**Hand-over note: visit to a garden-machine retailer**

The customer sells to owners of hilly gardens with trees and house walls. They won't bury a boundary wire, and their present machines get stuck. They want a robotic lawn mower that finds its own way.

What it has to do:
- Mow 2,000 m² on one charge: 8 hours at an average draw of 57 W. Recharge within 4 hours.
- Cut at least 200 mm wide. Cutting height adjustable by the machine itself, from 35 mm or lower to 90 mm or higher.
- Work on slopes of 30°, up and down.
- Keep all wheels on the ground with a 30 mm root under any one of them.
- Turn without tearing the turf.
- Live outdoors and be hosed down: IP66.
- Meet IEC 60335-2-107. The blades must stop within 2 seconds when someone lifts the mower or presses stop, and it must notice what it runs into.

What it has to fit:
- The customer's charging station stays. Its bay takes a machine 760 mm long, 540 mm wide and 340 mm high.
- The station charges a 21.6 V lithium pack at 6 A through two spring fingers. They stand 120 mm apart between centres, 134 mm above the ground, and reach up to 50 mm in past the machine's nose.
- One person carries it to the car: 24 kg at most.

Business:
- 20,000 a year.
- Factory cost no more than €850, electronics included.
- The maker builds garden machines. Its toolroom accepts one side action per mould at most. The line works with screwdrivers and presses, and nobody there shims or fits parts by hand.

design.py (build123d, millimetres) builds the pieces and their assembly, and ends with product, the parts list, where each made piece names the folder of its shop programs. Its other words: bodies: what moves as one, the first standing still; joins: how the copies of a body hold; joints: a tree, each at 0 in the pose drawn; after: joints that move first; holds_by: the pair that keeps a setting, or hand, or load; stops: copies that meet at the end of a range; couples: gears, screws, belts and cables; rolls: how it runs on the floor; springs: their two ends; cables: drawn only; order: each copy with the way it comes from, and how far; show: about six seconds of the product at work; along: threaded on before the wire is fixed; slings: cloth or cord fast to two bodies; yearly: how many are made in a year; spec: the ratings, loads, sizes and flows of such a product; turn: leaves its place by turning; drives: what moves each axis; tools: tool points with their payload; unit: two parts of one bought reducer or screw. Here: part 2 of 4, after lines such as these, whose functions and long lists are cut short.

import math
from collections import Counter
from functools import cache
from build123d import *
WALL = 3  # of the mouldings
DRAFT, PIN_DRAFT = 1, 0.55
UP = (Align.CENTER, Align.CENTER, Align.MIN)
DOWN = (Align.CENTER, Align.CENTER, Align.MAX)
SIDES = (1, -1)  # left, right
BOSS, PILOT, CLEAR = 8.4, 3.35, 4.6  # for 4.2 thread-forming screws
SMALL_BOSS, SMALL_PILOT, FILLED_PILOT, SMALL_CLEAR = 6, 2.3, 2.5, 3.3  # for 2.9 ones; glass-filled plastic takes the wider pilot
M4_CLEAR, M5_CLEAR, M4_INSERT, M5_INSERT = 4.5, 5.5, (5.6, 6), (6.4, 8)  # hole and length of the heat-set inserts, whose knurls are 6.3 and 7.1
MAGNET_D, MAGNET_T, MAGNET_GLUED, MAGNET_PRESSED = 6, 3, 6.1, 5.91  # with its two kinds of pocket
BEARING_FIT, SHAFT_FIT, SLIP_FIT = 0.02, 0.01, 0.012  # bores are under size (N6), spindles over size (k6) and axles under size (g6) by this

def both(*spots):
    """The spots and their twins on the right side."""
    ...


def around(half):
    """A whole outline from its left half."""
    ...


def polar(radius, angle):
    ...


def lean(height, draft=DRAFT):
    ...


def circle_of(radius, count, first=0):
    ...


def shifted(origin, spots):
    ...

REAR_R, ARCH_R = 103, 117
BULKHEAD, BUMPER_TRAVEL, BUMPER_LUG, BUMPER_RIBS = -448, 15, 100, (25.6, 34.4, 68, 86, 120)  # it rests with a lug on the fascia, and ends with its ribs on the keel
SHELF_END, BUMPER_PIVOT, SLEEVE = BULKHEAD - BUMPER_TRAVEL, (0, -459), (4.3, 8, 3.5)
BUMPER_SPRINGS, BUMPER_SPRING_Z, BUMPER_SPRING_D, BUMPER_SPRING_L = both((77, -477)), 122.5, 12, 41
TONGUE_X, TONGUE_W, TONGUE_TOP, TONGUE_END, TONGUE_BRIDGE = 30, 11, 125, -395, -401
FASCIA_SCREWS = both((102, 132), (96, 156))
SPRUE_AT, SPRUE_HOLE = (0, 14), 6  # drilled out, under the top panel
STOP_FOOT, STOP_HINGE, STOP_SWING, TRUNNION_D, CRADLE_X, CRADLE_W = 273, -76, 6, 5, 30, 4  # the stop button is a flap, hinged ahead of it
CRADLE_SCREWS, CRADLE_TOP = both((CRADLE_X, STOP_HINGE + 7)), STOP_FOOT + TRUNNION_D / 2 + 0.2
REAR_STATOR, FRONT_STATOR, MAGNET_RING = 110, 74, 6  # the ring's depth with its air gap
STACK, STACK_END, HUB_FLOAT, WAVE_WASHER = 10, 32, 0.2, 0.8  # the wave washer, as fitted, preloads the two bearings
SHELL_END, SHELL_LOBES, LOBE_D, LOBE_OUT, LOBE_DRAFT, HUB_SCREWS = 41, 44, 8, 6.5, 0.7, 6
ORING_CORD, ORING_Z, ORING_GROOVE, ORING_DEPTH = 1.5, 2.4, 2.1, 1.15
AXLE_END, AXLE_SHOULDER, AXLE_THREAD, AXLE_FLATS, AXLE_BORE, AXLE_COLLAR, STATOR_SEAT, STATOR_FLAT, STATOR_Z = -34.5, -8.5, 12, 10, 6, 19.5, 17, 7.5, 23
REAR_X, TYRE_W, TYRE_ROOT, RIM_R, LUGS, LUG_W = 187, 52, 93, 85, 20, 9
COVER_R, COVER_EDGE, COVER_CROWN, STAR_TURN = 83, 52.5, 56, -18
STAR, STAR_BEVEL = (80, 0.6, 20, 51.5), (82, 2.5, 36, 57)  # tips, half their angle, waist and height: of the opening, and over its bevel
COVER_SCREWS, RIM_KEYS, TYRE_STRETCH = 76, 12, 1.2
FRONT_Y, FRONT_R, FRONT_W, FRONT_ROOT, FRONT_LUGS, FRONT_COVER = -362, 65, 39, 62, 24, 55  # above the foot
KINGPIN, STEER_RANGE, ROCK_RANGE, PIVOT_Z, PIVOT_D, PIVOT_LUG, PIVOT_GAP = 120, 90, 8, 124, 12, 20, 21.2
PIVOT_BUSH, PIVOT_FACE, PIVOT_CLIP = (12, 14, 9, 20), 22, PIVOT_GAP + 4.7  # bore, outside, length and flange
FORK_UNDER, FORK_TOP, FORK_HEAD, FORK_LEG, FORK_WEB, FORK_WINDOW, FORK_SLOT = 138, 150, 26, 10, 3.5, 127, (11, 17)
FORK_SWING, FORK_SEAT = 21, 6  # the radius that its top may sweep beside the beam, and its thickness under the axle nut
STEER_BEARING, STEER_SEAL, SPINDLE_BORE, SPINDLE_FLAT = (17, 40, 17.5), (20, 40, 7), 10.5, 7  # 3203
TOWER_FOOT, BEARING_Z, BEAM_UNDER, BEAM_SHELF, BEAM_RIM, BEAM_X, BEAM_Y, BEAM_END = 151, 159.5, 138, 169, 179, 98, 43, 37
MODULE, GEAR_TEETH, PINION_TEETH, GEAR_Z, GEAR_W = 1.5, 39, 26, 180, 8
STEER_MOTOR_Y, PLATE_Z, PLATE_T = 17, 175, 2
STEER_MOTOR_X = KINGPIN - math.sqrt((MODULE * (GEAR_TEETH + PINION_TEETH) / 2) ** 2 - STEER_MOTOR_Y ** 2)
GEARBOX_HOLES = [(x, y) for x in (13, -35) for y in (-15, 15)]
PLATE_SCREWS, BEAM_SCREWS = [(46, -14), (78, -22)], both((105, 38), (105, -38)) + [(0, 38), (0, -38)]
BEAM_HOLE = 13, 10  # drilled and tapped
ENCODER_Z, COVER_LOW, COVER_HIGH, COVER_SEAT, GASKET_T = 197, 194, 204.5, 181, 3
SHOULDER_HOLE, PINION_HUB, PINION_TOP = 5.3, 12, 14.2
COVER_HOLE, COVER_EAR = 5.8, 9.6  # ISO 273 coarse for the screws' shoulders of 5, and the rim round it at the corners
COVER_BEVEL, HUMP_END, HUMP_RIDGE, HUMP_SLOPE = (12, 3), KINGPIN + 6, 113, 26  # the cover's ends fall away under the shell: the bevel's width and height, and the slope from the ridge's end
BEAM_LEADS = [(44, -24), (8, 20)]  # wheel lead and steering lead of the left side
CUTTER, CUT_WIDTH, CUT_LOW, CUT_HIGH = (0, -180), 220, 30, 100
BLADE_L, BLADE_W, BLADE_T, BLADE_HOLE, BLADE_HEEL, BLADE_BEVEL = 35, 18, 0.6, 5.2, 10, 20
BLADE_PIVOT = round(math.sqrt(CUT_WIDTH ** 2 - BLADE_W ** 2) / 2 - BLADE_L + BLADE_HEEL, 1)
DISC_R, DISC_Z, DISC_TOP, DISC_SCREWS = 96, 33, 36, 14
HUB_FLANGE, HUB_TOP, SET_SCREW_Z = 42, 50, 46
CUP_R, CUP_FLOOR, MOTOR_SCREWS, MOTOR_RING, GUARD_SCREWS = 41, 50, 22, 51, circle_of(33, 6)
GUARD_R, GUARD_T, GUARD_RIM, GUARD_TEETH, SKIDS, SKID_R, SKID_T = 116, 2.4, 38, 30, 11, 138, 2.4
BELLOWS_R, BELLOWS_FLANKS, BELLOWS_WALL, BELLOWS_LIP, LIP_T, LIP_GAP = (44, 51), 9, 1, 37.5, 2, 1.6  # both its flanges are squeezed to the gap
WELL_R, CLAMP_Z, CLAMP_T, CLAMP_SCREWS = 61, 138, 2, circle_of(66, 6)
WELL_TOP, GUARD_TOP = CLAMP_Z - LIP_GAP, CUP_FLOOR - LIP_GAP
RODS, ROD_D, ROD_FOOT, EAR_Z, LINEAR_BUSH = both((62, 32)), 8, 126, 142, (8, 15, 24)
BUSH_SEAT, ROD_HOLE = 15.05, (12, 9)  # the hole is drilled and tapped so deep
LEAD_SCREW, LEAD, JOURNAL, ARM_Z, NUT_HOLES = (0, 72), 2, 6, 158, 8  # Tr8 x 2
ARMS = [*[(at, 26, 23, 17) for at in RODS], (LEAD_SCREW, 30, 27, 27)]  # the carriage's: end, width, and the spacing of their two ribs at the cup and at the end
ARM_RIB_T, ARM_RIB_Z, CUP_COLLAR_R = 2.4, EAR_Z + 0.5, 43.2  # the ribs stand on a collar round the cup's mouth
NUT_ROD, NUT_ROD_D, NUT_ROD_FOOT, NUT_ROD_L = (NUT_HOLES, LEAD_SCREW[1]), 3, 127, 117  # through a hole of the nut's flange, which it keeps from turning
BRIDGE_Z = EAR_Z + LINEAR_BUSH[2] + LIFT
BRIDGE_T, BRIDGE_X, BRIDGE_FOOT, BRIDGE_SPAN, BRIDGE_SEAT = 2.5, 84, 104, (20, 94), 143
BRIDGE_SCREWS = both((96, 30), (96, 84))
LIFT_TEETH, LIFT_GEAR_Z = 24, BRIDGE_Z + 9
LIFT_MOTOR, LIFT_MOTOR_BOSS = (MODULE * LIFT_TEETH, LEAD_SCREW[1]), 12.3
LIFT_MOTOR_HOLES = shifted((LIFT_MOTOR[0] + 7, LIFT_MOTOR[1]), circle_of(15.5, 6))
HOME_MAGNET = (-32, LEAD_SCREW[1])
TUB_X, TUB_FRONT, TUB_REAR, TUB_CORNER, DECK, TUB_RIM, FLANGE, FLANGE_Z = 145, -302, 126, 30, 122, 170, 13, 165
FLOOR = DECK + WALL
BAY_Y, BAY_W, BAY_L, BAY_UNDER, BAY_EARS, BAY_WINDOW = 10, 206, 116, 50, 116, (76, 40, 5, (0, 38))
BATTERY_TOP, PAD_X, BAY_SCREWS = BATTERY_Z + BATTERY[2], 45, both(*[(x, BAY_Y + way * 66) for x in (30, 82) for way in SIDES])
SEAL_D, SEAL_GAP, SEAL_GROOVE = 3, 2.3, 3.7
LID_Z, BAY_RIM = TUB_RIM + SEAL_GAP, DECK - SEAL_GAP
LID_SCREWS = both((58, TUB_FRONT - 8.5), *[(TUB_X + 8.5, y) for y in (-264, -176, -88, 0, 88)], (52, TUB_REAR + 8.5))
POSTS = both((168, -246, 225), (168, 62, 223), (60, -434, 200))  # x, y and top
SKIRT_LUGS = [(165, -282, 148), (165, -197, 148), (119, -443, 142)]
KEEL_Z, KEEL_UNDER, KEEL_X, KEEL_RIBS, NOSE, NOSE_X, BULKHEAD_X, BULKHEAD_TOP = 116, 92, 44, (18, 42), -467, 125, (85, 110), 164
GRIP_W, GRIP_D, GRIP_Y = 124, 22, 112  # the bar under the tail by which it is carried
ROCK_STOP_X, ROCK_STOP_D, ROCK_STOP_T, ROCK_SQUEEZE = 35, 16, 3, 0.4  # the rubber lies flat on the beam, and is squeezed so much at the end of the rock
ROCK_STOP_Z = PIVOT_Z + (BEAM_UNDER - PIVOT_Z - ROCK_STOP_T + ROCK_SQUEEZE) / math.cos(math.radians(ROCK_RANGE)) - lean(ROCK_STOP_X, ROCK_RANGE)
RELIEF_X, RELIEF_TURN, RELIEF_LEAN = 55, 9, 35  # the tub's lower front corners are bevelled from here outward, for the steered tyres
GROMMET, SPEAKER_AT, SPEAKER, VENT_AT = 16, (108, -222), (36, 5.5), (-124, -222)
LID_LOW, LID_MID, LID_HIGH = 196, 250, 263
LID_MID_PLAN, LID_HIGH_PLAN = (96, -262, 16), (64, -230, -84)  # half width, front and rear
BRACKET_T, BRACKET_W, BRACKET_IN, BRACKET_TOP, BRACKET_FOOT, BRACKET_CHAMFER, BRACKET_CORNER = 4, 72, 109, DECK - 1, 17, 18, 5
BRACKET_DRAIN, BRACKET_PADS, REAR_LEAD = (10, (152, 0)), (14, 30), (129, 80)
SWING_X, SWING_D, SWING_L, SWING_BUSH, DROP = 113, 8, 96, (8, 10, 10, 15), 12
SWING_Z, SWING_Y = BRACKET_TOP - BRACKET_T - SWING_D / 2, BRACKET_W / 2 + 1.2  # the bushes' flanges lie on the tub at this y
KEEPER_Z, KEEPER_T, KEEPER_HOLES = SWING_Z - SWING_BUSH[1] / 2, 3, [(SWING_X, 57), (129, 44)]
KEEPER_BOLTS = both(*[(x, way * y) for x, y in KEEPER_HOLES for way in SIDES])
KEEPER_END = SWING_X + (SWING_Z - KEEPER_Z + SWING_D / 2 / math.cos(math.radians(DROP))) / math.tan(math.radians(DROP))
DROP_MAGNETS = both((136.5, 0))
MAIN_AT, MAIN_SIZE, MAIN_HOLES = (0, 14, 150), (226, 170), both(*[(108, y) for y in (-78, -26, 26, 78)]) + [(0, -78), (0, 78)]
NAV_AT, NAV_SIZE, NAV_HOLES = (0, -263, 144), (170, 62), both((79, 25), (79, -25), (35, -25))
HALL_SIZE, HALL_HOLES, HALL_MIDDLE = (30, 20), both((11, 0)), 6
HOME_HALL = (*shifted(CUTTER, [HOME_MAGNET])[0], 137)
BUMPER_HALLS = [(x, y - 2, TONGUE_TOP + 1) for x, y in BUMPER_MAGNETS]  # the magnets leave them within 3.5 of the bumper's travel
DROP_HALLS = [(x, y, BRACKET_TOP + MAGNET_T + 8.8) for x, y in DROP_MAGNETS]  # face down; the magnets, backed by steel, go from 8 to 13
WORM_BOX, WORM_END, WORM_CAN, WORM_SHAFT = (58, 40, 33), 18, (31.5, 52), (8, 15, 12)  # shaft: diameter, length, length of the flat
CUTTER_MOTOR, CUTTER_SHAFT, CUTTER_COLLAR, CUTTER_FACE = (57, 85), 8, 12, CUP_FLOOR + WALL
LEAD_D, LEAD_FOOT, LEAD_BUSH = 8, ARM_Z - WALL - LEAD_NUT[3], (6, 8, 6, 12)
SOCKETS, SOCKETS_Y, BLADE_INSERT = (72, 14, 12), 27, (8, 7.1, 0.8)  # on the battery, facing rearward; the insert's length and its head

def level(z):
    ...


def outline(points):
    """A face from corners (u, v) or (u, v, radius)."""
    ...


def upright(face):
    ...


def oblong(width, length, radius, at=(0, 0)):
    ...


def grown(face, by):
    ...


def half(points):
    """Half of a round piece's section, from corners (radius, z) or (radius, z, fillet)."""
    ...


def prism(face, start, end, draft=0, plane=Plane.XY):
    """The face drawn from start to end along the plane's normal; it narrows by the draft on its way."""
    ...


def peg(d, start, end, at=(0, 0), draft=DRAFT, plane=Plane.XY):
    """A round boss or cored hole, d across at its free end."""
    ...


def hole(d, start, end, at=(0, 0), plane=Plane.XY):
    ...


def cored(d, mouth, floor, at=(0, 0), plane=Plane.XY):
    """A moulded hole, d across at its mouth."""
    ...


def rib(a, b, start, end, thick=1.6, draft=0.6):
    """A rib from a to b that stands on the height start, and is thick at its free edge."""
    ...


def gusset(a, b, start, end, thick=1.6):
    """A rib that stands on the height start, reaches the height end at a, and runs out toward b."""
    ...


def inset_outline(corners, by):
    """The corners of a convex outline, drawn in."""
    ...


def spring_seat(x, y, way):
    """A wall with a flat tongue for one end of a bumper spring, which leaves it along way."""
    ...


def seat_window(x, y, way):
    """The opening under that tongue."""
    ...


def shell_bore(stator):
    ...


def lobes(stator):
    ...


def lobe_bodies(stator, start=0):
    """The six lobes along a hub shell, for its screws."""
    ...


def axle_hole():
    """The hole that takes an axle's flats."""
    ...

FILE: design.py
def rotor_unit(d):
    with BuildPart() as ring:
        revolve(half([(d / 2 + 3, STACK), (shell_bore(d) - 0.03, STACK), (shell_bore(d) - 0.03, STACK_END), (d / 2 + 3, STACK_END)]))
        with Locations((0, 0, STACK)), PolarLocations(d / 2 + 1.9, 30 if d > 100 else 20):
            Box(2.6, 10, STACK_END - STACK, align=UP)  # the magnets
    return ring.part


def rim_key(seat=RIM_R, grow=0):
    """One of the keys that hold a rear tyre on its rim."""
    middle = 1 + TYRE_W / 2
    with BuildPart(mode=Mode.PRIVATE) as key:
        revolve(half([(seat - 2, middle - 2 - grow), (seat + 2.5 + grow, middle - 1.5 - grow), (seat + 2.5 + grow, middle + 1.5 + grow), (seat - 2, middle + 2 + grow)]), revolution_arc=14 + grow)
    return Rot(Z=-7 - grow / 2) * key.part


def make_rear_rim():
    middle, web = 1 + TYRE_W / 2, SHELL_LOBES + 2.5
    wells = circle_of(COVER_SCREWS, 3, 60)
    with BuildPart() as rim:
        revolve(half([(RIM_R - 0.3, 2), (RIM_R, middle), (RIM_R - 0.3, web + 1.5), (RIM_R - 2.6, web + 1.5), (RIM_R - 2.7, web), (0, web), (0, SHELL_LOBES), (RIM_R - 3.3, SHELL_LOBES, 1.5), (RIM_R - 2.7, 2)]))
        with PolarLocations(0, RIM_KEYS):
            add(rim_key())
        add([peg(11, SHELL_LOBES, web - 7, at) for at in wells])
        add([peg(SMALL_BOSS + 1, web, web - 4.5, at) for at in wells] + [hole(SMALL_CLEAR, 0, web, at) for at in wells], mode=Mode.SUBTRACT)
        add([hole(M4_CLEAR, SHELL_LOBES, web, at) for at in lobes(REAR_STATOR)], mode=Mode.SUBTRACT)
        add([rib(polar(shell_bore(REAR_STATOR) + 4.6, a), polar(RIM_R - 2.4, a), SHELL_LOBES + 0.5, 14) for a in range(15, 360, 30)])
    return rim.part


def tread(tip, root, width, count, lug, start):
    """Two staggered rows of lugs."""
    block = outline([(root - 3, -lug / 2 - 2), (tip - 0.2, -lug / 2, 1), (tip - 0.2, lug / 2, 1), (root - 3, lug / 2 + 2)])
    return [Rot(Z=(k + row / 2) * 360 / count) * prism(block, start + row * width / 2, start + (row + 1) * width / 2) for k in range(count) for row in (0, 1)]


def make_rear_tyre():
    with BuildPart() as tyre:
        revolve(half([(RIM_R - TYRE_STRETCH, 1), (TYRE_ROOT, 1), (TYRE_ROOT, 1 + TYRE_W), (RIM_R - TYRE_STRETCH, 1 + TYRE_W)]))
        add(tread(REAR_R + 0.2, TYRE_ROOT, TYRE_W, LUGS, LUG_W - 2, 1))
        revolve(half([(0, 1), (REAR_R - 3, 1), (REAR_R, 4), (REAR_R, TYRE_W - 2), (REAR_R - 3, 1 + TYRE_W), (0, 1 + TYRE_W)]), mode=Mode.INTERSECT)
        with PolarLocations(0, RIM_KEYS):
            add(rim_key(RIM_R - TYRE_STRETCH, 0.1), mode=Mode.SUBTRACT)
    return tyre.part


def make_front_tyre():
    seat, start = shell_bore(FRONT_STATOR) + 2.8, 0.5
    end = start + FRONT_W
    with BuildPart() as tyre:
        revolve(half([(seat + 0.7, start), (FRONT_ROOT, start), (FRONT_ROOT, end), (seat, end)]))
        add(tread(FRONT_R + 0.2, FRONT_ROOT, FRONT_W, FRONT_LUGS, 7, start))
        revolve(half([(0, start), (FRONT_R - 7, start), (FRONT_R, start + 10), (FRONT_R, end - 10), (FRONT_R - 7, end), (0, end)]), mode=Mode.INTERSECT)
        add(lobe_bodies(FRONT_STATOR), mode=Mode.SUBTRACT)
    return tyre.part


def cover_dome(depth):
    """The rear wheel cover as a solid."""
    rim, crown, edge, foot = COVER_R - depth, COVER_CROWN - depth, COVER_EDGE - depth, SHELL_LOBES + 5 - depth
    with BuildPart(mode=Mode.PRIVATE) as dome:
        with BuildSketch(Plane.XZ):
            with BuildLine():
                TangentArc((0, crown), (rim - 0.1, edge), tangent=(1, 0))
                Polyline((rim - 0.1, edge), (rim, foot), (0, foot), (0, crown))
            make_face()
        revolve()
    return dome.part


def star(tip, spread, waist, z):
    """A three-pointed outline at its height."""
    return level(z) * outline([spot for a in (0, 120, 240) for spot in (polar(tip, a - spread), polar(tip, a + spread), polar(waist, a + 60))])


def star_bevel(depth):
    return Pos(Z=-depth) * Solid.make_loft([star(*sizes).outer_wire() for sizes in (STAR, STAR_BEVEL)], ruled=True)


def make_rear_wheel_cover():
    seat = SHELL_LOBES - 2
    with BuildPart() as cover:
        add(cover_dome(0) - star_bevel(0))
        add(cover_dome(2.2) - star_bevel(2.3), mode=Mode.SUBTRACT)
        extrude(star(*STAR), -WALL, mode=Mode.SUBTRACT)
        add([peg(SMALL_BOSS, COVER_EDGE - 0.5, seat, at) for at in circle_of(COVER_SCREWS, 3, 60)])
        add([cored(SMALL_PILOT, seat, seat + 8.5, at) for at in circle_of(COVER_SCREWS, 3, 60)], mode=Mode.SUBTRACT)
    return cover.part


def make_front_wheel_cover():
    with BuildPart() as cover:
        revolve(half([(0, SHELL_LOBES + 1.5), (30, SHELL_LOBES + 1.5), (40, SHELL_LOBES), (FRONT_COVER - 0.5, SHELL_LOBES), (FRONT_COVER - 0.3, FRONT_W + 0.6), (FRONT_COVER + 1.7, FRONT_W + 0.6),
                      (FRONT_COVER + 1.4, SHELL_LOBES + 2.2, 2), (40, SHELL_LOBES + 2.2), (30, SHELL_LOBES + 3.7), (0, SHELL_LOBES + 3.7)]))
        add([hole(M4_CLEAR, SHELL_LOBES, COVER_CROWN, at) for at in lobes(FRONT_STATOR)[1::2]], mode=Mode.SUBTRACT)
    return cover.part


def make_axle_bracket():
    """Drawn in its place on the left."""
    face, t, top = REAR_X + AXLE_SHOULDER, BRACKET_T, BRACKET_TOP
    with BuildPart() as bracket:
        extrude(Plane.XZ * outline([(BRACKET_IN, top), (BRACKET_IN, top - t), (face - t, top - t, t), (face - t, REAR_R - BRACKET_FOOT), (face, REAR_R - BRACKET_FOOT), (face, top, 2 * t)]), BRACKET_W / 2, both=True)
        chamfer(bracket.edges().filter_by(Axis.X).group_by(Axis.Z)[0], BRACKET_CHAMFER)
        fillet(bracket.edges().filter_by(Axis.Z).group_by(Axis.X)[0], BRACKET_CORNER)
        add([prism(Pos(0, REAR_R) * axle_hole(), face - t, face, plane=Plane.YZ), hole(BRACKET_DRAIN[0], top - t, top, BRACKET_DRAIN[1])], mode=Mode.SUBTRACT)
    return bracket.part


def swing_profile():
    """(radius, z) along one journal of a bracket's pin."""
    r, end = SWING_D / 2, SWING_L / 2
    return [(r, BRACKET_W / 2), (r - 0.03, BRACKET_W / 2 + 0.3), (r - 0.03, end - 0.8), (r - 0.8, end)]


def make_bracket_pin():
    with BuildPart() as pin:
        revolve(half([(0, 0), (SWING_D / 2, 0), *swing_profile(), (0, SWING_L / 2)]))
        mirror(about=Plane.XY)
    return pin.part


def make_bracket_keeper():
    """It holds a bush in its seat, and its toe catches the bracket; the front one is turned over."""
    heel, side, end = SWING_X - 7.5, SWING_Y + 0.8, KEEPER_HOLES[0][1] + 8
    with BuildPart() as keeper:
        with BuildSketch():
            add(outline([(heel, side, 3), (SWING_X + 9, side - 0.5, 5), (KEEPER_END - 24, side - 14, 5), (KEEPER_END, side - 14, 3), (KEEPER_END, side + 2, 3), (SWING_X + 8, end, 5), (heel, end, 5)]))
            with Locations(*KEEPER_HOLES):
                Circle(M5_CLEAR / 2, mode=Mode.SUBTRACT)
        extrude(amount=KEEPER_T)
    return keeper.part


def opposite(spots):
    """The spots, and the same turned half round."""
    return [(side * x, side * y) for side in SIDES for x, y in spots]


def beam_plan(by=0):
    """The outline of the beam's rim."""
    corner = [(BEAM_X + 2, -BEAM_Y, 30), (KINGPIN + BEAM_END, -BEAM_END + 6, 29), (KINGPIN + BEAM_END, BEAM_END - 6, 29), (BEAM_X + 2, BEAM_Y, 30)]
    return grown(outline(around(corner)), by)


def beam_casting(stock=0):
    """A tray with a bearing tower at each end and the pivot's two cheeks below; with stock, as it is cast."""
    towers, seat, top = both((KINGPIN, 0)), (STEER_BEARING[1] - BEARING_FIT) / 2, BEARING_Z + STEER_BEARING[2]
    screws, cheek = opposite(PLATE_SCREWS), outline([(-14, BEAM_UNDER + 1), (-12, PIVOT_Z - 12, 11), (12, PIVOT_Z - 12, 11), (14, BEAM_UNDER + 1)])
    with BuildPart() as beam:
        add(prism(beam_plan(), BEAM_RIM, BEAM_SHELF, 1.5))
        add(prism(oblong(2 * BEAM_X + 0.8, 2 * BEAM_Y - 0.8, 7), BEAM_SHELF, BEAM_UNDER, 1))
        add([peg(2 * seat + 6, BEAM_SHELF, TOWER_FOOT, at) for at in towers] + [rib((x - 4, 0), (x + 4, 0), BEAM_SHELF, TOWER_FOOT, 28, 1.5) for x, in both((BEAM_X + 2,))])
        add([peg(7, BEAM_SHELF, BEAM_RIM - BEAM_HOLE[0] - 3.5, (x, y), 2) for x, y in BEAM_SCREWS if x])
        add([prism(beam_plan(-3.4), BEAM_RIM, BEAM_SHELF + 3, 3), prism(oblong(2 * BEAM_X - 4.4, 2 * BEAM_Y - 7.8, 4), BEAM_SHELF + 3, BEAM_UNDER + 2.5, 1.5)], mode=Mode.SUBTRACT)
        add([peg(2 * seat + 6, BEAM_SHELF + 3, BEAM_RIM, at, 3) for at in towers] + [peg(7, BEAM_UNDER + 2, PLATE_Z, at, 1.2) for at in screws])
        add([peg(8.6, BEAM_SHELF + 2 if x else BEAM_UNDER + 2, BEAM_RIM, (x, y), 1) & prism(Face.make_rect(3 * KINGPIN, 2 * BEAM_Y - (0 if x else 2)), BEAM_UNDER, BEAM_RIM) for x, y in BEAM_SCREWS])
        for y in (-1, 1):  # the two cheeks of the pivot
            add(prism(cheek, -BEAM_Y, BEAM_Y, plane=Plane.XZ) & rib((-20, y * (PIVOT_LUG - 2.5)), (20, y * (PIVOT_LUG - 2.5)), BEAM_UNDER + 1, PIVOT_Z - 13, 5.6))
        for at in towers:
            bore = peg(2 * (seat - stock) - 0.8, TOWER_FOOT, top - stock, at, 1) if stock else hole(2 * seat, TOWER_FOOT, top, at)
            add([bore, peg(35, top - 1, BEAM_RIM, at, 4)], mode=Mode.SUBTRACT)
        if not stock:
            add([hole(d, y * start, y * BEAM_Y, (0, PIVOT_Z), Plane.XZ) for y in (-1, 1) for d, start in ((PIVOT_BUSH[1], 0), (PIVOT_FACE, PIVOT_LUG))], mode=Mode.SUBTRACT)
            add([peg(2 * seat, TOWER_FOOT, TOWER_FOOT + 0.5, at, 45) for at in towers], mode=Mode.SUBTRACT)
            add([hole(d, top - deep, top, at) for spots, top in ((BEAM_SCREWS, BEAM_RIM), (screws, PLATE_Z)) for at in spots for d, deep in zip((3.3, 4), BEAM_HOLE)], mode=Mode.SUBTRACT)
    return beam.part


def make_front_beam():
    return beam_casting()


def make_beam_gasket():
    with BuildPart() as gasket:
        with BuildSketch():
            add(beam_plan())
            add(beam_plan(-3.4), mode=Mode.SUBTRACT)
            with Locations(*BEAM_SCREWS):
                Circle(5.8)
                Circle(SHOULDER_HOLE / 2, mode=Mode.SUBTRACT)
        extrude(amount=GASKET_T)
    return gasket.part


def beam_cover_body(depth):
    hump = outline(inset_outline(around([(92, -BEAM_Y + 1, 12), (HUMP_END, -8, 10), (HUMP_END, 8, 10), (92, BEAM_Y - 1, 12)]), depth * 0.8))
    low, high, ridge = COVER_LOW - depth * 0.8, COVER_HIGH - depth, HUMP_RIDGE - lean(depth, HUMP_SLOPE / 2)
    gable = outline(around([(HUMP_END, COVER_SEAT), (HUMP_END, high - lean(HUMP_END - ridge, HUMP_SLOPE)), (ridge, high)]))
    tray = prism(beam_plan(-depth), COVER_SEAT, low, 2)
    top = tray.faces().sort_by(Axis.Z)[-1]
    body = tray.chamfer(*COVER_BEVEL, top.edges(), top) + (prism(hump, low - COVER_BEVEL[1] - 1, high, 2) & prism(gable, -BEAM_Y, BEAM_Y, plane=Plane.XZ))
    return body - [prism(oblong(10 + 1.6 * depth, 20 + 1.6 * depth, 4.9 + 0.8 * depth, (x, y + math.copysign(5, y))), COVER_SEAT + WALL - depth, COVER_HIGH, -1) for x, y in BEAM_SCREWS]  # room for the screws


def make_beam_cover():
    with BuildPart() as cover:
        add(beam_cover_body(0))
        add(beam_cover_body(WALL), mode=Mode.SUBTRACT)
        add([peg(COVER_EAR, COVER_SEAT, COVER_SEAT + WALL, (x, y)) for x, y in BEAM_SCREWS if x])
        add([hole(COVER_HOLE, COVER_SEAT, COVER_SEAT + WALL, at) for at in BEAM_SCREWS] + [hole(GROMMET, COVER_LOW, COVER_HIGH, at) for at in opposite(BEAM_LEADS)], mode=Mode.SUBTRACT)
    return cover.part


def make_motor_plate():
    shaft = (STEER_MOTOR_X, STEER_MOTOR_Y)
    edge = [(STEER_MOTOR_X + 18.5, 37.5, 3), (STEER_MOTOR_X - 42, 37.5, 3), (STEER_MOTOR_X - 42, 10, 5)]
    end = [(-36, 22, 3), (-72, 30, 3), (-STEER_MOTOR_X - 18.5, 30, 3)]
    with BuildPart() as plate:
        with BuildSketch():
            add(outline([(side * x, side * y, r) for side in SIDES for x, y, r in [*edge, (-36, 10, 5), *end]]))
            with Locations(*opposite([shaft])):
                Circle(7, mode=Mode.SUBTRACT)
            with Locations(*opposite(PLATE_SCREWS + shifted(shaft, GEARBOX_HOLES))):
                Circle(M4_CLEAR / 2, mode=Mode.SUBTRACT)
        extrude(amount=PLATE_T)
    return plate.part


def gear_face(teeth, backlash=0.25):
    """Involute teeth at 20 degrees, each flank in two arcs; the first is on +x."""
    pitch, alpha = MODULE * teeth / 2, math.radians(20)
    base, root, tip = pitch * math.cos(alpha), pitch - 1.25 * MODULE, pitch + MODULE
    involute = lambda r: math.tan(math.acos(base / r)) - math.acos(base / r)
    side = lambda r: math.degrees((math.pi * MODULE - backlash) / (4 * pitch) + involute(pitch) - involute(max(r, base)))
    flank = lambda middle, way, *radii: [Edge.make_three_point_arc(*[polar(r, middle + way * side(r)) for r in (a, (a + b) / 2, b)]) for a, b in zip(radii, radii[1:])]
    edges = []
    for k in range(teeth):
        a, b = 360 * k / teeth, 360 * (k + 1) / teeth
        edges += [*flank(a, -1, root, pitch, tip), Edge.make_line(polar(tip, a - side(tip)), polar(tip, a + side(tip))),
                  *flank(a, 1, tip, pitch, root), Edge.make_line(polar(root, a + side(root)), polar(root, b - side(root)))]
    return upright(Face(Wire(edges)))


def d_bore(d, flat, count=1):
    """A bore with flats at this distance, the first toward +x."""
    with BuildSketch(mode=Mode.PRIVATE) as bore:
        Circle(d / 2)
        with PolarLocations(flat, count):
            Rectangle(d, d, align=(Align.MIN, Align.CENTER), mode=Mode.SUBTRACT)
    return bore.sketch.face()


def gear_blank(teeth, hub, turn):
    """Rim, web and hub, standing on z = 0, with the first tooth turned from +x."""
    inner, deep = MODULE * (teeth / 2 - 1.25) - 2.2, (GEAR_W - 2.6) / 2
    with BuildPart(mode=Mode.PRIVATE) as gear:
        extrude(Rot(Z=turn) * gear_face(teeth), GEAR_W)
        for face, floor in ((0, deep), (GEAR_W, GEAR_W - deep)):
            revolve(half([(hub / 2, face), (inner, face), (inner - 0.3, floor), (hub / 2 + 0.3, floor)]), mode=Mode.SUBTRACT)
    return gear.part


def mesh_angle():
    """The way from the left kingpin to its pinion."""
    return math.degrees(math.atan2(STEER_MOTOR_Y, STEER_MOTOR_X - KINGPIN))


def make_steering_gear():
    under, bore = BEARING_Z + STEER_BEARING[2] - GEAR_Z, d_bore(STEER_BEARING[0] + 0.1, SPINDLE_FLAT + 0.05, 2)
    with BuildPart() as gear:
        add(gear_blank(GEAR_TEETH, 22, mesh_angle()))
        add(hole(22, under, 0))
        add([prism(bore, 0, GEAR_W), prism(bore, 0, under, -4)], mode=Mode.SUBTRACT)
    return gear.part


def pinion_face():
    return Rot(Z=mesh_angle() + 180 / PINION_TEETH) * gear_face(PINION_TEETH)


def pinion_bore(start, end):
    """The motor shaft's D, whose step sits on the shaft's end, and the magnet's seat above it."""
    step = PLATE_Z + WORM_SHAFT[1] - GEAR_Z
    return prism(d_bore(WORM_SHAFT[0] + 0.06, 3.08), start, step) + hole(MAGNET_GLUED, step, end)


def make_steering_pinion():
    with BuildPart() as pinion:
        extrude(pinion_face(), GEAR_W)
        add(hole(PINION_HUB, GEAR_W, PINION_TOP))
        add(pinion_bore(0, PINION_TOP), mode=Mode.SUBTRACT)
    return pinion.part


def spindle_profile():
    """(radius, z) from the foot, which is knurled, to the top."""
    r, neck, clip = (STEER_BEARING[0] + SHAFT_FIT) / 2, STEER_SEAL[0] / 2, GEAR_Z + GEAR_W
    return [(r - 0.5, FORK_UNDER), (r + 0.01, FORK_UNDER + 1), (r + 0.01, FORK_TOP), (neck, FORK_TOP), (neck, BEARING_Z - 0.5), (neck - 0.3, BEARING_Z), (r, BEARING_Z),
            (r, clip), (8.1, clip), (8.1, clip + 1.1), (r, clip + 1.1), (r, clip + 2), (r - 0.5, clip + 2.5)]


def make_spindle():
    top, bore = spindle_profile()[-1][1], SPINDLE_BORE / 2
    with BuildPart() as spindle:
        revolve(half([(bore, FORK_UNDER), *spindle_profile(), (bore, top)]))
        with Locations((0, 0, BEARING_Z + STEER_BEARING[2])), PolarLocations(SPINDLE_FLAT, 2):
            Box(4, 20, 20, align=(Align.MIN, Align.CENTER, Align.MIN), mode=Mode.SUBTRACT)
    return spindle.part


def fork_core(stock):
    return peg(STEER_BEARING[0] - 2 * stock - 0.6, FORK_TOP, FORK_UNDER - 1, draft=1.5)


def fork_casting(stock=0):
    """One leg and a head, about the kingpin with the wheel toward +x; with stock, as it is cast."""
    face, r, middle = AXLE_SHOULDER, FORK_HEAD / 2, (FORK_UNDER + FORK_TOP - 1) / 2
    leg = outline([(-15, FRONT_R - 15, 14), (15, FRONT_R - 15, 14), (15, FORK_UNDER - 20, 40), (r + 0.8, FORK_TOP - 0.4, 2), (-r - 0.8, FORK_TOP - 0.4, 2), (-15, FORK_UNDER - 20, 40)])
    with BuildPart() as fork:
        add(prism(leg, face, face - FORK_LEG, 2, Plane.YZ))
        revolve(half([(0, 0), (FORK_SWING + 5, 0), (FORK_SWING + 5, FORK_UNDER - 8), (FORK_SWING, BEAM_UNDER - 1), (FORK_SWING, FORK_TOP), (0, FORK_TOP)]), mode=Mode.INTERSECT)
        add([prism(oblong(22, FORK_UNDER - FRONT_R - 2, 4, (0, (FORK_UNDER + FRONT_R) / 2 + 9)), face - FORK_LEG, face - FORK_WEB, 4, Plane.YZ),
             peg(25, face - FORK_LEG, face - FORK_SEAT, (0, FRONT_R), 3, Plane.YZ)], mode=Mode.SUBTRACT)
        head = prism(Pos(0, middle) * Face.make_rect(FORK_HEAD + 1.2, FORK_TOP - FORK_UNDER - 0.4), face, r + 1, 1.2, Plane.YZ)
        add(head & (hole(FORK_HEAD + 0.2, FORK_UNDER - 1, FORK_TOP) + prism(outline([(face, -r - 1), (0, -r - 1), (0, r + 1), (face, r + 1)]), FORK_UNDER - 1, FORK_TOP)))
        add(prism(outline([(face, -11.3), (11, -11, 10.8), (11, 11, 10.8), (face, 11.3)]), FORK_TOP - 2, FORK_TOP))  # the spindle's shoulder sits here
        add(fork_core(stock) if stock else hole(STEER_BEARING[0], FORK_UNDER - 1, FORK_TOP), mode=Mode.SUBTRACT)
        add(prism(Pos(0, FRONT_R) * axle_hole(), face, face - FORK_SEAT, -0.6, Plane.YZ), mode=Mode.SUBTRACT)
        add(prism(oblong(*FORK_SLOT, 4, (0, FORK_WINDOW)), face - 4, face, 3, Plane.YZ), mode=Mode.SUBTRACT)  # the wheel lead's way to the spindle
    return fork.part


def make_fork():
    return fork_casting()


def pin_profile():
    r, clip = PIVOT_D / 2 - 0.02, PIVOT_CLIP
    end = [(r, clip), (4.5, clip), (4.5, clip + 1.15), (r, clip + 1.15), (r, clip + 3), (r - 0.8, clip + 3.8)]
    return [(radius, -z) for radius, z in end[::-1]] + end


def make_pivot_pin():
    with BuildPart() as pin:
        revolve(half([(0, pin_profile()[0][1]), *pin_profile(), (0, pin_profile()[-1][1])]))
    return pin.part


def make_blade():
    """Its hole is the origin; both long edges are ground."""
    rise = BLADE_T / math.tan(math.radians(BLADE_BEVEL))
    with BuildPart() as blade:
        extrude(Plane.YZ.offset(-BLADE_HEEL) * outline(around([(BLADE_W / 2, 0), (BLADE_W / 2 - rise, BLADE_T)])), BLADE_L)
        Hole(BLADE_HOLE / 2)
    return blade.part


def make_blade_disc():
    pivots = circle_of(BLADE_PIVOT, 3)
    with BuildPart() as disc:
        revolve(half([(7.1, DISC_Z), (DISC_R, DISC_Z, 1.5), (DISC_R - 0.2, DISC_TOP + 4), (DISC_R - 2.2, DISC_TOP + 4), (DISC_R - 2.4, DISC_TOP, 1), (7.1, DISC_TOP)]))
        add([peg(10, DISC_TOP, CUT_LOW + 1 + BLADE_INSERT[0], at) for at in pivots] + [peg(10, DISC_Z, CUT_LOW + 1, at, 5) for at in pivots])
        add([rib(polar(24, a), polar(DISC_R - 2, a), DISC_TOP, DISC_TOP + 3) for a in range(30, 360, 60)])
        add([hole(M4_INSERT[0], CUT_LOW, DISC_TOP + 4, at) for at in pivots] + [hole(M4_CLEAR, DISC_Z, DISC_TOP, at) for at in circle_of(DISC_SCREWS, 3, 60)], mode=Mode.SUBTRACT)
    return disc.part


def hub_profile():
    """(radius, z) from the top down."""
    return [(9.5, HUB_TOP), (10, HUB_TOP - 0.5), (10, HUB_FLANGE), (19.5, HUB_FLANGE), (20, HUB_FLANGE - 0.5), (20, DISC_TOP), (7, DISC_TOP), (7, DISC_Z + 0.5), (6.5, DISC_Z)]


def make_disc_hub():
    with BuildPart() as hub:
        revolve(half([(4.01, HUB_TOP), *hub_profile(), (4.01, DISC_Z)]))
        add([hole(4, DISC_TOP, HUB_FLANGE, at) for at in circle_of(DISC_SCREWS, 3, 60)] + [hole(4, 0, 11, (0, SET_SCREW_Z), Plane.YZ)], mode=Mode.SUBTRACT)
    return hub.part


def skid(angle):
    """A ramp before one of the comb's teeth: it stiffens the tooth, and lifts the cutter over what lies in its way."""
    foot, heel = CUT_LOW - 2, GUARD_R - 14
    side = outline([(heel, foot), (GUARD_R, foot), (SKID_R + 2, CUP_FLOOR - 1), (SKID_R + 2, CUP_FLOOR), (heel, CUP_FLOOR)])
    return Rot(Z=angle) * (rib((heel + 1, 0), (SKID_R, 0), foot, CUP_FLOOR, SKID_T) & prism(side, -SKID_T, SKID_T, plane=Plane.XZ))


def make_blade_guard():
    foot, under = CUT_LOW - 2, GUARD_TOP - GUARD_T
    with BuildPart() as guard:
        revolve(half([(28, CUP_FLOOR), (BELLOWS_LIP - 0.2, CUP_FLOOR), (BELLOWS_LIP, GUARD_TOP), (GUARD_R - 0.8, GUARD_TOP, 6), (GUARD_R, foot), (28.3, foot)]))
        add([skid(270 + (k - (SKIDS - 1) / 2) * 360 / GUARD_TEETH) for k in range(SKIDS)])
        revolve(half([(0, foot), (GUARD_R - GUARD_T, foot), (GUARD_R - 0.8 - GUARD_T, under, 3.6), (0, under)]), mode=Mode.SUBTRACT)
        with PolarLocations(GUARD_R - 6, GUARD_TEETH):  # the comb
            add(prism(outline(around([(9, CUT_LOW - 3), (6, GUARD_RIM, 3)])), 0, 8, plane=Plane.YZ), mode=Mode.SUBTRACT)
        add([rib(polar(42, a), polar(GUARD_R - 2.6, a), under + 0.5, under - 3.5) for a in range(18, 360, 36)])
        add([hole(SMALL_CLEAR, under, CUP_FLOOR, at) for at in GUARD_SCREWS], mode=Mode.SUBTRACT)
    return guard.part


def carriage_moulding(reamed=True):
    """The motor's cup, with an arm to each rod and one that only rests on the nut, so that the cutter floats."""
    deck, bush_top = ARM_Z - WALL, EAR_Z + LINEAR_BUSH[2]
    with BuildPart() as carriage:
        add([peg(2 * CUP_R, ARM_Z, CUP_FLOOR, draft=0.7), peg(2 * CUP_COLLAR_R, ARM_Z, ARM_RIB_Z, draft=0.7)])
        with BuildSketch(level(deck)):
            for (x, y), width, _, _ in ARMS:
                with Locations(Pos(x / 2, y / 2) * Rot(Z=math.degrees(math.atan2(y, x)))):
                    SlotCenterToCenter(math.hypot(x, y), width)
            with Locations(((HOME_MAGNET[0] + LEAD_SCREW[0]) / 2, HOME_MAGNET[1])):
                SlotCenterToCenter(abs(HOME_MAGNET[0]), 12)
        extrude(amount=WALL, taper=-2)
        for (x, y), _, near, far in ARMS:  # the ribs run into the bushes' bosses, and beside the nut's flange
            way = math.degrees(math.atan2(y, x))
            for side in SIDES:
                spot = lambda along, apart: tuple(Vector(along, side * apart / 2).rotate(Axis.Z, way))[:2]
                add(rib(spot(CUP_R - 2, near), spot(math.hypot(x, y), far), deck, ARM_RIB_Z, ARM_RIB_T))
        add([peg(20, *ends, at) for at in RODS for ends in ((deck, EAR_Z), (ARM_Z, bush_top))])
        add(peg(MAGNET_D + 3.6, deck, EAR_Z, HOME_MAGNET))
        add(peg(2 * (CUP_R - WALL), ARM_Z, CUP_FLOOR + WALL, draft=0.7), mode=Mode.SUBTRACT)
        add([peg(SMALL_BOSS + 0.4, CUP_FLOOR + WALL, CUP_FLOOR + 12, at) for at in GUARD_SCREWS])
        add([hole(BUSH_SEAT, EAR_Z, bush_top, at) if reamed else cored(LINEAR_BUSH[1] - 1, bush_top, EAR_Z, at) for at in RODS], mode=Mode.SUBTRACT)
        groove = [hole(MOTOR_RING + ORING_CORD + side * ORING_GROOVE, CUTTER_FACE - ORING_DEPTH, CUTTER_FACE) for side in SIDES]
        add([hole(LEAD_D + 1.4, deck, ARM_Z, LEAD_SCREW), prism(oblong(NUT_HOLES + 2, NUT_ROD_D + 1.4, 2, (NUT_ROD[0] - 2.8, NUT_ROD[1])), deck, ARM_Z)], mode=Mode.SUBTRACT)
        add([hole(23, CUP_FLOOR, CUTTER_FACE), groove[0] - groove[1]], mode=Mode.SUBTRACT)
        add([cored(FILLED_PILOT, CUP_FLOOR, CUP_FLOOR + 10, at) for at in GUARD_SCREWS], mode=Mode.SUBTRACT)
        add([hole(M4_CLEAR, CUP_FLOOR, CUP_FLOOR + WALL, at) for at in circle_of(MOTOR_SCREWS, 4, 45)], mode=Mode.SUBTRACT)
        add([hole(MAGNET_GLUED, EAR_Z, EAR_Z + MAGNET_T, HOME_MAGNET), peg(5, ARM_Z, EAR_Z + MAGNET_T + 2, HOME_MAGNET)], mode=Mode.SUBTRACT)
    return carriage.part


def make_carriage():
    return carriage_moulding()


def bellows_folds(depth=0):
    """(radius, z) along the folds from the lip up, at a share of the wall from the inside."""
    start, end = (GUARD_TOP + CUP_FLOOR + LIP_T) / 2, (WELL_TOP + CLAMP_Z - LIP_T) / 2
    rise = (end - start) / BELLOWS_FLANKS
    wall = BELLOWS_WALL * math.hypot(rise, BELLOWS_R[1] - BELLOWS_R[0]) / rise
    return [(BELLOWS_R[k % 2] + depth * wall, start + k * rise) for k in range(BELLOWS_FLANKS + 1)]


def make_bellows():
    """Its lip is clamped between the cup and the guard, and its flange on the well's rim; at the highest cut its folds have 16 mm, and need 9."""
    inside, outside = bellows_folds(), bellows_folds(1)
    (heel, low), (neck, high) = outside[0], inside[-1]
    with BuildPart() as bellows:
        revolve(half([(heel, low - LIP_T), (BELLOWS_LIP, low - LIP_T), (BELLOWS_LIP, low), *inside, (neck, high + LIP_T), (WELL_R - 0.3, high + LIP_T), (WELL_R - 0.3, high), *outside[::-1]]))
    return bellows.part


def make_bellows_clamp():
    with BuildPart() as clamp:
        with BuildSketch():
            Circle(WELL_R + 1)
            with PolarLocations(CLAMP_SCREWS[0][0] - 3, len(CLAMP_SCREWS)):
                RectangleRounded(16, 10, 3)
            with Locations(*CLAMP_SCREWS):
                Circle(SMALL_CLEAR / 2, mode=Mode.SUBTRACT)
            Circle(BELLOWS_R[1] - 1, mode=Mode.SUBTRACT)
        extrude(amount=CLAMP_T)
    return clamp.part


def make_nut_rod():
    with BuildPart() as rod:
        Cylinder(NUT_ROD_D / 2, NUT_ROD_L, align=UP)
    return rod.part


def make_guide_rod():
    with BuildPart() as rod:
        Cylinder(ROD_D / 2, BRIDGE_Z - ROD_FOOT, align=DOWN)
        Hole(1.65, ROD_HOLE[0])
        Hole(2, ROD_HOLE[1])
    return rod.part

def make_lift_bridge():
    t, top = BRIDGE_T, BRIDGE_Z + BRIDGE_T
    outside = [(BRIDGE_FOOT, BRIDGE_SEAT), (BRIDGE_FOOT, BRIDGE_SEAT + t), (BRIDGE_X + t, BRIDGE_SEAT + t, t), (BRIDGE_X + t, top, 2 * t)]
    inside = [(BRIDGE_X, BRIDGE_Z, t), (BRIDGE_X, BRIDGE_SEAT, 2 * t)]
    section = [*outside, *around(outside)[len(outside):], *[(-x, *rest) for x, *rest in inside[::-1]], *inside]
    with BuildPart() as bridge:
        add(prism(outline(section), -BRIDGE_SPAN[0], -BRIDGE_SPAN[1], plane=Plane.XZ))
        add([hole(M4_CLEAR, BRIDGE_Z, top, at) for at in RODS] + [hole(CLEAR, BRIDGE_SEAT, BRIDGE_SEAT + t, at) for at in BRIDGE_SCREWS], mode=Mode.SUBTRACT)
        add([hole(JOURNAL + 2, BRIDGE_Z, top, LEAD_SCREW), hole(NUT_ROD_D + 0.2, BRIDGE_Z, top, NUT_ROD), hole(LIFT_MOTOR_BOSS, BRIDGE_Z, top, LIFT_MOTOR)] + [hole(3.4, BRIDGE_Z, top, at) for at in LIFT_MOTOR_HOLES[::2]], mode=Mode.SUBTRACT)
    return bridge.part


def make_lift_gear():
    with BuildPart() as gear:
        add(gear_blank(LIFT_TEETH, 11, 90 / LIFT_TEETH))
        add(peg(10.5, GEAR_W, 12))
        add(prism(d_bore(JOURNAL - 0.09, 2.5), 0, 12), mode=Mode.SUBTRACT)
    return gear.part


def tub_plan(by=0):
    return oblong(2 * (TUB_X + by), TUB_REAR - TUB_FRONT + 2 * by, TUB_CORNER + by, (0, (TUB_FRONT + TUB_REAR) / 2))


def bay_plan(by=0):
    return oblong(BAY_W + 2 * by, BAY_L + 2 * by, 12 + by, (0, BAY_Y))


def bay(depth):
    """The battery's box as a solid."""
    return prism(bay_plan(-depth), BAY_EARS, BAY_UNDER + depth, DRAFT) + prism(bay_plan(-depth), BAY_EARS, BAY_RIM, -DRAFT if depth else DRAFT)


def bay_roof(depth):
    """The hump in the deck over the battery, as a solid."""
    return prism(bay_plan(-2.4 - depth), DECK, BATTERY_TOP + WALL - depth, DRAFT)


def seal_lips(plan, start, end):
    """The two lips of a cord's channel, astride the wall that the plan outlines."""
    return [prism(plan(inner + 1.9), start, end, 1) - prism(plan(inner + 0.1), end, start, 1) for inner in (0.5, -WALL - 2.4)]


def well(depth):
    return peg(2 * (WELL_R - depth), DECK - depth, WELL_TOP, CUTTER, 2)


def grip(depth):
    """The hollow bar under the tail, as a solid."""
    with BuildPart(mode=Mode.PRIVATE) as bar:
        extrude(level(DECK + depth) * oblong(GRIP_W - 2 * depth, GRIP_D - 2 * depth, 9 - depth, (0, GRIP_Y)), KEEL_UNDER - DECK, taper=DRAFT)
        fillet(bar.edges().group_by(Axis.Z)[0], 6 - depth)
    return bar.part


def bush_seat(x, y):
    """A hollow saddle under the deck, with a bed for one of a bracket's bushes."""
    r, long = SWING_BUSH[1] / 2 + 0.03, SWING_BUSH[2]
    bed = hole(2 * r, -long, long, (0, SWING_Z), Plane.XZ) + prism(Face.make_rect(2 * r, 2 * long), SWING_Z, KEEPER_Z, -DRAFT)
    return Pos(x, y + math.copysign(long / 2, y)) * (prism(oblong(2 * r + 6, long, 0.5), DECK, KEEPER_Z, PIN_DRAFT) - bed - rib((-r - 0.8, 0), (r + 0.8, 0), KEEPER_Z, DECK, long - 4.8))


def bridge_opening(side):
    """The way of one of the bumper's tongues, which is open through the keel."""
    return prism(oblong(20.4, 9, 0.3, (side * TONGUE_X, TONGUE_BRIDGE)), KEEL_Z - WALL, TONGUE_TOP + 0.4, PIN_DRAFT)


def post(x, y, top, depth=0):
    """A hollow post for one of the shell's screws."""
    return peg(14.4 - 2 * depth, FLANGE_Z - WALL if y > TUB_FRONT else KEEL_Z - WALL, top - depth * WALL / 2.2, (x, y))


def rock_seats():
    """The places of the two rubber stops, which lean as the beam does when it meets them."""
    return [Pos(side * ROCK_STOP_X, FRONT_Y, ROCK_STOP_Z) * Rot(Y=side * ROCK_RANGE) for side in SIDES]


def tyre_reliefs(depth):
    """What is cut from the tub's two lower front corners."""
    block = prism(Face.make_rect(2 * (TUB_X - RELIEF_X), TUB_RIM - DECK), -depth, TUB_CORNER, plane=Plane.XZ)
    return [Pos(side * RELIEF_X, TUB_FRONT, DECK) * Rot(Z=side * RELIEF_TURN) * Rot(X=RELIEF_LEAN) * block for side in SIDES]


def keel_side():
    """(y, z) along the top of the keel, from the bulkhead to the flange."""
    return [(BULKHEAD, KEEL_Z), (FRONT_Y + 30, KEEL_Z), (TUB_FRONT - FLANGE - 2, 130), (TUB_FRONT - FLANGE, FLANGE_Z)]


def bulkhead(z, face):
    """The y of the bulkhead's front face (-1), middle (0) or back (1) at a height."""
    return BULKHEAD + 1.76 + face * (1.3 + lean(BULKHEAD_TOP - z, PIN_DRAFT))


def tub_moulding(drilled=True):
    plate, flange_under = KEEL_Z - WALL, FLANGE_Z - WALL
    at_cutter = lambda spots: shifted(CUTTER, spots)
    boards = [(MAIN_AT, MAIN_HOLES), (NAV_AT, NAV_HOLES), (HOME_HALL, HALL_HOLES), ((*CUTTER, CLAMP_Z), CLAMP_SCREWS), *[(hall, [spot[::-1] for spot in HALL_HOLES]) for hall in DROP_HALLS]]
    small = [(at, origin[2]) for origin, holes in boards for at in shifted(origin, holes)]
    bumper_halls = [(at, hall[2]) for hall in BUMPER_HALLS for at in shifted(hall, HALL_HOLES)]
    skirt_ears, skirt_z = both(*[lug[:2] for lug in SKIRT_LUGS[:2]]), SKIRT_LUGS[0][2] + WALL / 2
    nose_bosses, nose_z = both(SKIRT_LUGS[2][:2]), SKIRT_LUGS[2][2] - WALL / 2
    seats, (lead_screw, nut_rod) = [(x, y + BUMPER_SPRING_L, -1) for x, y in BUMPER_SPRINGS], at_cutter([LEAD_SCREW, NUT_ROD])
    with BuildPart() as tub:
        # box with the seal's groove, battery's roof, cutter well and grip
        add([prism(tub_plan(), FLANGE_Z, DECK, DRAFT) - tyre_reliefs(0), prism(tub_plan(SEAL_GROOVE + 1.8), FLANGE_Z, TUB_RIM, DRAFT), grip(0)])
        with BuildSketch(level(flange_under)):
            add(tub_plan(FLANGE))
            with Locations(*[(x - math.copysign(6, x), y) for x, y, _ in POSTS[:4]]):
                SlotCenterToCenter(12, 19)
            with Locations(*[(x - math.copysign(6, x), y) for x, y in skirt_ears]):
                SlotCenterToCenter(12, 12)
        extrude(amount=WALL)
        add([gusset((math.copysign(TUB_X - 1, x), y + side * 8), (x, y + side * 8), flange_under, flange_under - 22) for x, y, _ in POSTS[:4] for side in SIDES]
            + [rib((math.copysign(TUB_X - 2.4, x), y), (x, y), flange_under, skirt_z + 1.5) for x, y in skirt_ears])
        add([rib((side * (TUB_X - 2.4), way * y), (side * (TUB_X + FLANGE - 1), way * y), flange_under, BRACKET_TOP, 2) for y in BRACKET_PADS for way in SIDES for side in SIDES])  # the weight bears on the brackets here
        add([prism(tub_plan(-WALL + 0.1), TUB_RIM, FLOOR, DRAFT) - tyre_reliefs(WALL), grip(WALL), prism(tub_plan(SEAL_GROOVE + 0.09), TUB_RIM, FLANGE_Z, DRAFT) - prism(tub_plan(), FLANGE_Z, TUB_RIM, DRAFT)], mode=Mode.SUBTRACT)
        add([well(0), bay_roof(0), *seal_lips(bay_plan, DECK, BAY_RIM - 2.7)])
        add([well(WALL), bay_roof(WALL), prism(oblong(*BAY_WINDOW), BATTERY_TOP, BATTERY_TOP + WALL)], mode=Mode.SUBTRACT)
        # keel: four ribs under a plate that rises to the flange
        side = [*keel_side(), (TUB_FRONT + 1.5, FLANGE_Z), (TUB_FRONT + 1.5, DECK), (TUB_FRONT - 18, KEEL_UNDER), (BULKHEAD + 20, KEEL_UNDER), (BULKHEAD + 1, KEEL_UNDER + 6)]
        profile = prism(outline(side), -NOSE_X, NOSE_X, plane=Plane.YZ)
        add([rib((x, NOSE), (x, TUB_FRONT + 3), FLANGE_Z, KEEL_UNDER, 2.4, PIN_DRAFT) & profile for x, in both(*[(x,) for x in KEEL_RIBS])])
        foot, knee, top = keel_side()[1:]
        add(prism(outline([foot, knee, top, (top[0] + WALL, top[1]), (knee[0] + WALL, knee[1] - 1.3), (foot[0] + 1.2, plate), (foot[0], plate)]), -KEEL_RIBS[1], KEEL_RIBS[1], plane=Plane.YZ))
        with BuildSketch(level(plate)):
            add(outline(around([(9, NOSE, 6), (11, BULKHEAD, 2), (NOSE_X, BULKHEAD, 2), (NOSE_X, BULKHEAD + 11, 4), (72, -422, 6), (KEEL_X, -415, 10), (KEEL_X, foot[0])])))
            with Locations((0, FRONT_Y)):
                Rectangle(2 * KEEL_RIBS[0] - 3.6, 2 * PIVOT_GAP + 1, mode=Mode.SUBTRACT)  # for the beam's cheeks
                Rectangle(21, 2 * PIVOT_CLIP + 6, mode=Mode.SUBTRACT)  # for the pin's clips
        extrude(amount=WALL)
        add([rib((-NOSE_X + 3, BULKHEAD + 2), (NOSE_X - 3, BULKHEAD + 2), plate, KEEL_UNDER + 6, 2), rib(BUMPER_PIVOT, (0, BULKHEAD + 2), plate, plate - 10, 2)])
        for y in (FRONT_Y - PIVOT_GAP - 2.25, FRONT_Y + PIVOT_GAP + 2.25):  # the pivot's two walls, which tie the ribs together
            wall = outline(around([(KEEL_RIBS[1], KEEL_UNDER), (KEEL_RIBS[1], KEEL_Z), (KEEL_RIBS[0], KEEL_Z), (9, PIVOT_Z + 10.5, 8)]))
            add(prism(wall, -y - 3, -y + 3, plane=Plane.XZ) & (rib((-KEEL_X, y), (KEEL_X, y), KEEL_Z, KEEL_UNDER, 4) + rib((-KEEL_X, y), (KEEL_X, y), KEEL_Z, BEAM_UNDER, 4.04)))
        add(hole(PIVOT_D + 0.1, -FRONT_Y - 29, -FRONT_Y + 29, (0, PIVOT_Z), Plane.XZ), mode=Mode.SUBTRACT)
        # bulkhead, and the bumper's seats and bridges
        add([rib(*[(side * x, bulkhead(0, 0)) for x in BULKHEAD_X], KEEL_Z, BULKHEAD_TOP, 2.6, PIN_DRAFT) for side in SIDES])
        add([gusset((side * (BULKHEAD_X[0] + 1), bulkhead(0, 0) + 1), (side * (BULKHEAD_X[0] + 1), seats[0][1] + 6), KEEL_Z, BULKHEAD_TOP - 8, 2) for side in SIDES])
        add([part for seat in seats for part in spring_seat(*seat)] + [prism(oblong(26, 7, 1, (side * TONGUE_X, TONGUE_BRIDGE)), KEEL_Z, TONGUE_TOP + 0.4 + WALL, DRAFT) for side in SIDES])
        add([seat_window(*seat) for seat in seats] + [bridge_opening(side) for side in SIDES] + [hole(CLEAR, -BULKHEAD - 5, -BULKHEAD + 1, at, Plane.XZ) for at in FASCIA_SCREWS], mode=Mode.SUBTRACT)
        # bosses and posts
        stops = both((ROCK_STOP_X, FRONT_Y))
        add([post(*spot) for spot in POSTS] + [peg(ROCK_STOP_D + 1, KEEL_Z, ROCK_STOP_Z + 2, at) - seat * hole(2 * ROCK_STOP_D, 0, 5) for at, seat in zip(stops, rock_seats())]
            + [peg(BOSS, *ends, at) for at in LID_SCREWS for ends in ((FLANGE_Z, LID_Z), (flange_under, LID_Z - 17))]
            + [peg(BOSS, flange_under, skirt_z, at) for at in skirt_ears] + [peg(BOSS, KEEL_Z, nose_z, at) for at in nose_bosses]
            + [peg(BOSS, plate, plate - 12, BUMPER_PIVOT)] + [peg(SMALL_BOSS, KEEL_Z, top, at) for at, top in bumper_halls]
            + [peg(BOSS, *ends, at) for at in BAY_SCREWS for ends in ((FLOOR, BAY_EARS + 17), (DECK, BAY_EARS))]
            + [peg(BOSS, FLOOR, BRIDGE_SEAT, at) for at in at_cutter(BRIDGE_SCREWS)] + [peg(SMALL_BOSS, FLOOR, top, at) for at, top in small]
            + [peg(ROD_D + 5, FLOOR, EAR_Z, at) for at in at_cutter(RODS)] + [peg(JOURNAL + 6.5, FLOOR, LEAD_FOOT - 1, lead_screw), peg(NUT_ROD_D + 4, FLOOR, LEAD_FOOT - 1, nut_rod)]
            + [peg(M5_INSERT[0] + 5.6, DECK, KEEPER_Z, at) for at in KEEPER_BOLTS] + [bush_seat(x, way * SWING_Y) for x, in both((SWING_X,)) for way in SIDES]
            + [peg(MAGNET_D + 7.6, FLOOR, BRACKET_TOP + MAGNET_T + 3.6, at) for at in DROP_MAGNETS] + [peg(SPEAKER[0] + 4.4, FLOOR, FLOOR + 5, SPEAKER_AT)])
        across_deck = [(WELL_R - 1, CUTTER[1]), (8, -82), (92, -262), (70, 106), *[(BAY_W / 2 - 3.5, way * KEEPER_HOLES[1][1] * 0.7) for way in SIDES], (BAY_W / 2 - 4.5, KEEPER_HOLES[0][1])]
        add([rib((x, TUB_FRONT + 2.5), (x, CUTTER[1] - math.sqrt(WELL_R ** 2 - x ** 2) + 1), FLOOR, WELL_TOP - 1) for x, in both(*[(x,) for x in KEEL_RIBS])]
            + [rib((side * (TUB_X - 2.5), y), (side * x, y), FLOOR, FLOOR + 9) for side in SIDES for x, y in across_deck])
        add([rib(*at_cutter([(x + way * y / 7, y - way * x / 7) for way in SIDES]), FLOOR, EAR_Z, 2) for x, y in RODS])  # the carriage comes down on these
        add([post(*spot, 2.2) for spot in POSTS] + [hole(CLEAR, top - WALL, top, (x, y)) for x, y, top in POSTS]
            + [peg(ROCK_STOP_D - 2 * WALL, plate, ROCK_STOP_Z - WALL - 0.5, at) for at in stops]
            + [cored(PILOT, LID_Z, LID_Z - 15, at) for at in LID_SCREWS] + [cored(PILOT, skirt_z, FLANGE_Z, at) for at in skirt_ears]
            + [cored(PILOT, nose_z, KEEL_Z, at) for at in nose_bosses] + [peg(PILOT - 0.15, plate - 12, KEEL_Z, BUMPER_PIVOT, PIN_DRAFT)]
            + [cored(SMALL_PILOT, top, KEEL_Z, at) for at, top in bumper_halls]
            + [cored(PILOT, BAY_EARS, BAY_EARS + 14.5, at) for at in BAY_SCREWS] + [cored(PILOT, BRIDGE_SEAT, FLOOR, at) for at in at_cutter(BRIDGE_SCREWS)]
            + [cored(SMALL_PILOT, top, max(top - 18, FLOOR - 0.7), at) for at, top in small] + [peg(ROD_D + 0.15, EAR_Z, FLOOR, at, PIN_DRAFT) for at in at_cutter(RODS)]
            + [cored(JOURNAL + 2.06, LEAD_FOOT - 1, FLOOR, lead_screw), peg(NUT_ROD_D + 0.1, LEAD_FOOT - 1, NUT_ROD_FOOT, nut_rod, PIN_DRAFT)]
            + [cored(M5_INSERT[0], KEEPER_Z, DECK, at) for at in KEEPER_BOLTS] + [peg(MAGNET_D + 2.6, DECK, BRACKET_TOP + MAGNET_T + 0.8, at) for at in DROP_MAGNETS]
            + [hole(GROMMET, DECK, FLOOR, at) for at in both(REAR_LEAD)] + [hole(12.2, DECK, FLOOR, VENT_AT), peg(SPEAKER[0] + 0.2, FLOOR + 5, FLOOR, SPEAKER_AT)]
            + [hole(4, DECK, FLOOR, at) for at in shifted(SPEAKER_AT, circle_of(9, 6))], mode=Mode.SUBTRACT)
        if drilled:
            add(hole(SPRUE_HOLE, DECK, FLOOR, SPEAKER_AT), mode=Mode.SUBTRACT)
    return tub.part


def make_tub():
    return tub_moulding()


def make_battery_box():
    under = BAY_EARS - WALL
    with BuildPart() as box:
        add(bay(0))
        for x, y in BAY_SCREWS:
            way = math.copysign(1, y - BAY_Y)
            wall = BAY_Y + way * (BAY_L / 2 - 1.5)
            add(prism(outline([(x - 7, wall), (x + 7, wall), (x + 7, y + way * 5, 3), (x - 7, y + way * 5, 3)]), BAY_EARS, under, DRAFT))
            add([gusset((x + side * 5.6, wall), (x + side * 5.6, y + way * 2), under, under - 14) for side in SIDES])
        add([bay(WALL)] + [hole(CLEAR, under, BAY_EARS, at) for at in BAY_SCREWS], mode=Mode.SUBTRACT)
    return box.part


def sealing_cord(plan):
    with BuildPart() as seal:
        path = plan.outer_wire()
        with BuildSketch(Plane(path @ 0, z_dir=path % 0)):
            Circle(SEAL_D / 2)
        sweep(path=path)
    return seal.part


def lid_body(depth):
    tier = lambda x, front, rear, radius: oblong(2 * (x - depth), rear - front - 2 * depth, radius - depth, (0, (front + rear) / 2))
    return prism(tub_plan(-5 - depth), LID_Z, LID_LOW - depth, 2) + [
        prism(tier(*LID_MID_PLAN, 16), LID_LOW - WALL - 1, LID_MID - depth, 1.5), prism(tier(*LID_HIGH_PLAN, 14), LID_MID - WALL - 1, LID_HIGH - depth, 2)]


def cradle(x):
    """An open bearing for one of the stop button's trunnions."""
    r = TRUNNION_D / 2 + 0.15
    bed = hole(2 * r, x - BOSS, x + BOSS, (STOP_HINGE, STOP_FOOT + 0.15), Plane.YZ) + prism(Pos(x, STOP_HINGE) * Face.make_rect(2 * BOSS, 2 * r), STOP_FOOT + 0.15, CRADLE_TOP, -3)
    return rib((x, LID_HIGH_PLAN[2] - 1.5), (x, STOP_HINGE + 4), LID_MID, CRADLE_TOP, CRADLE_W) - bed
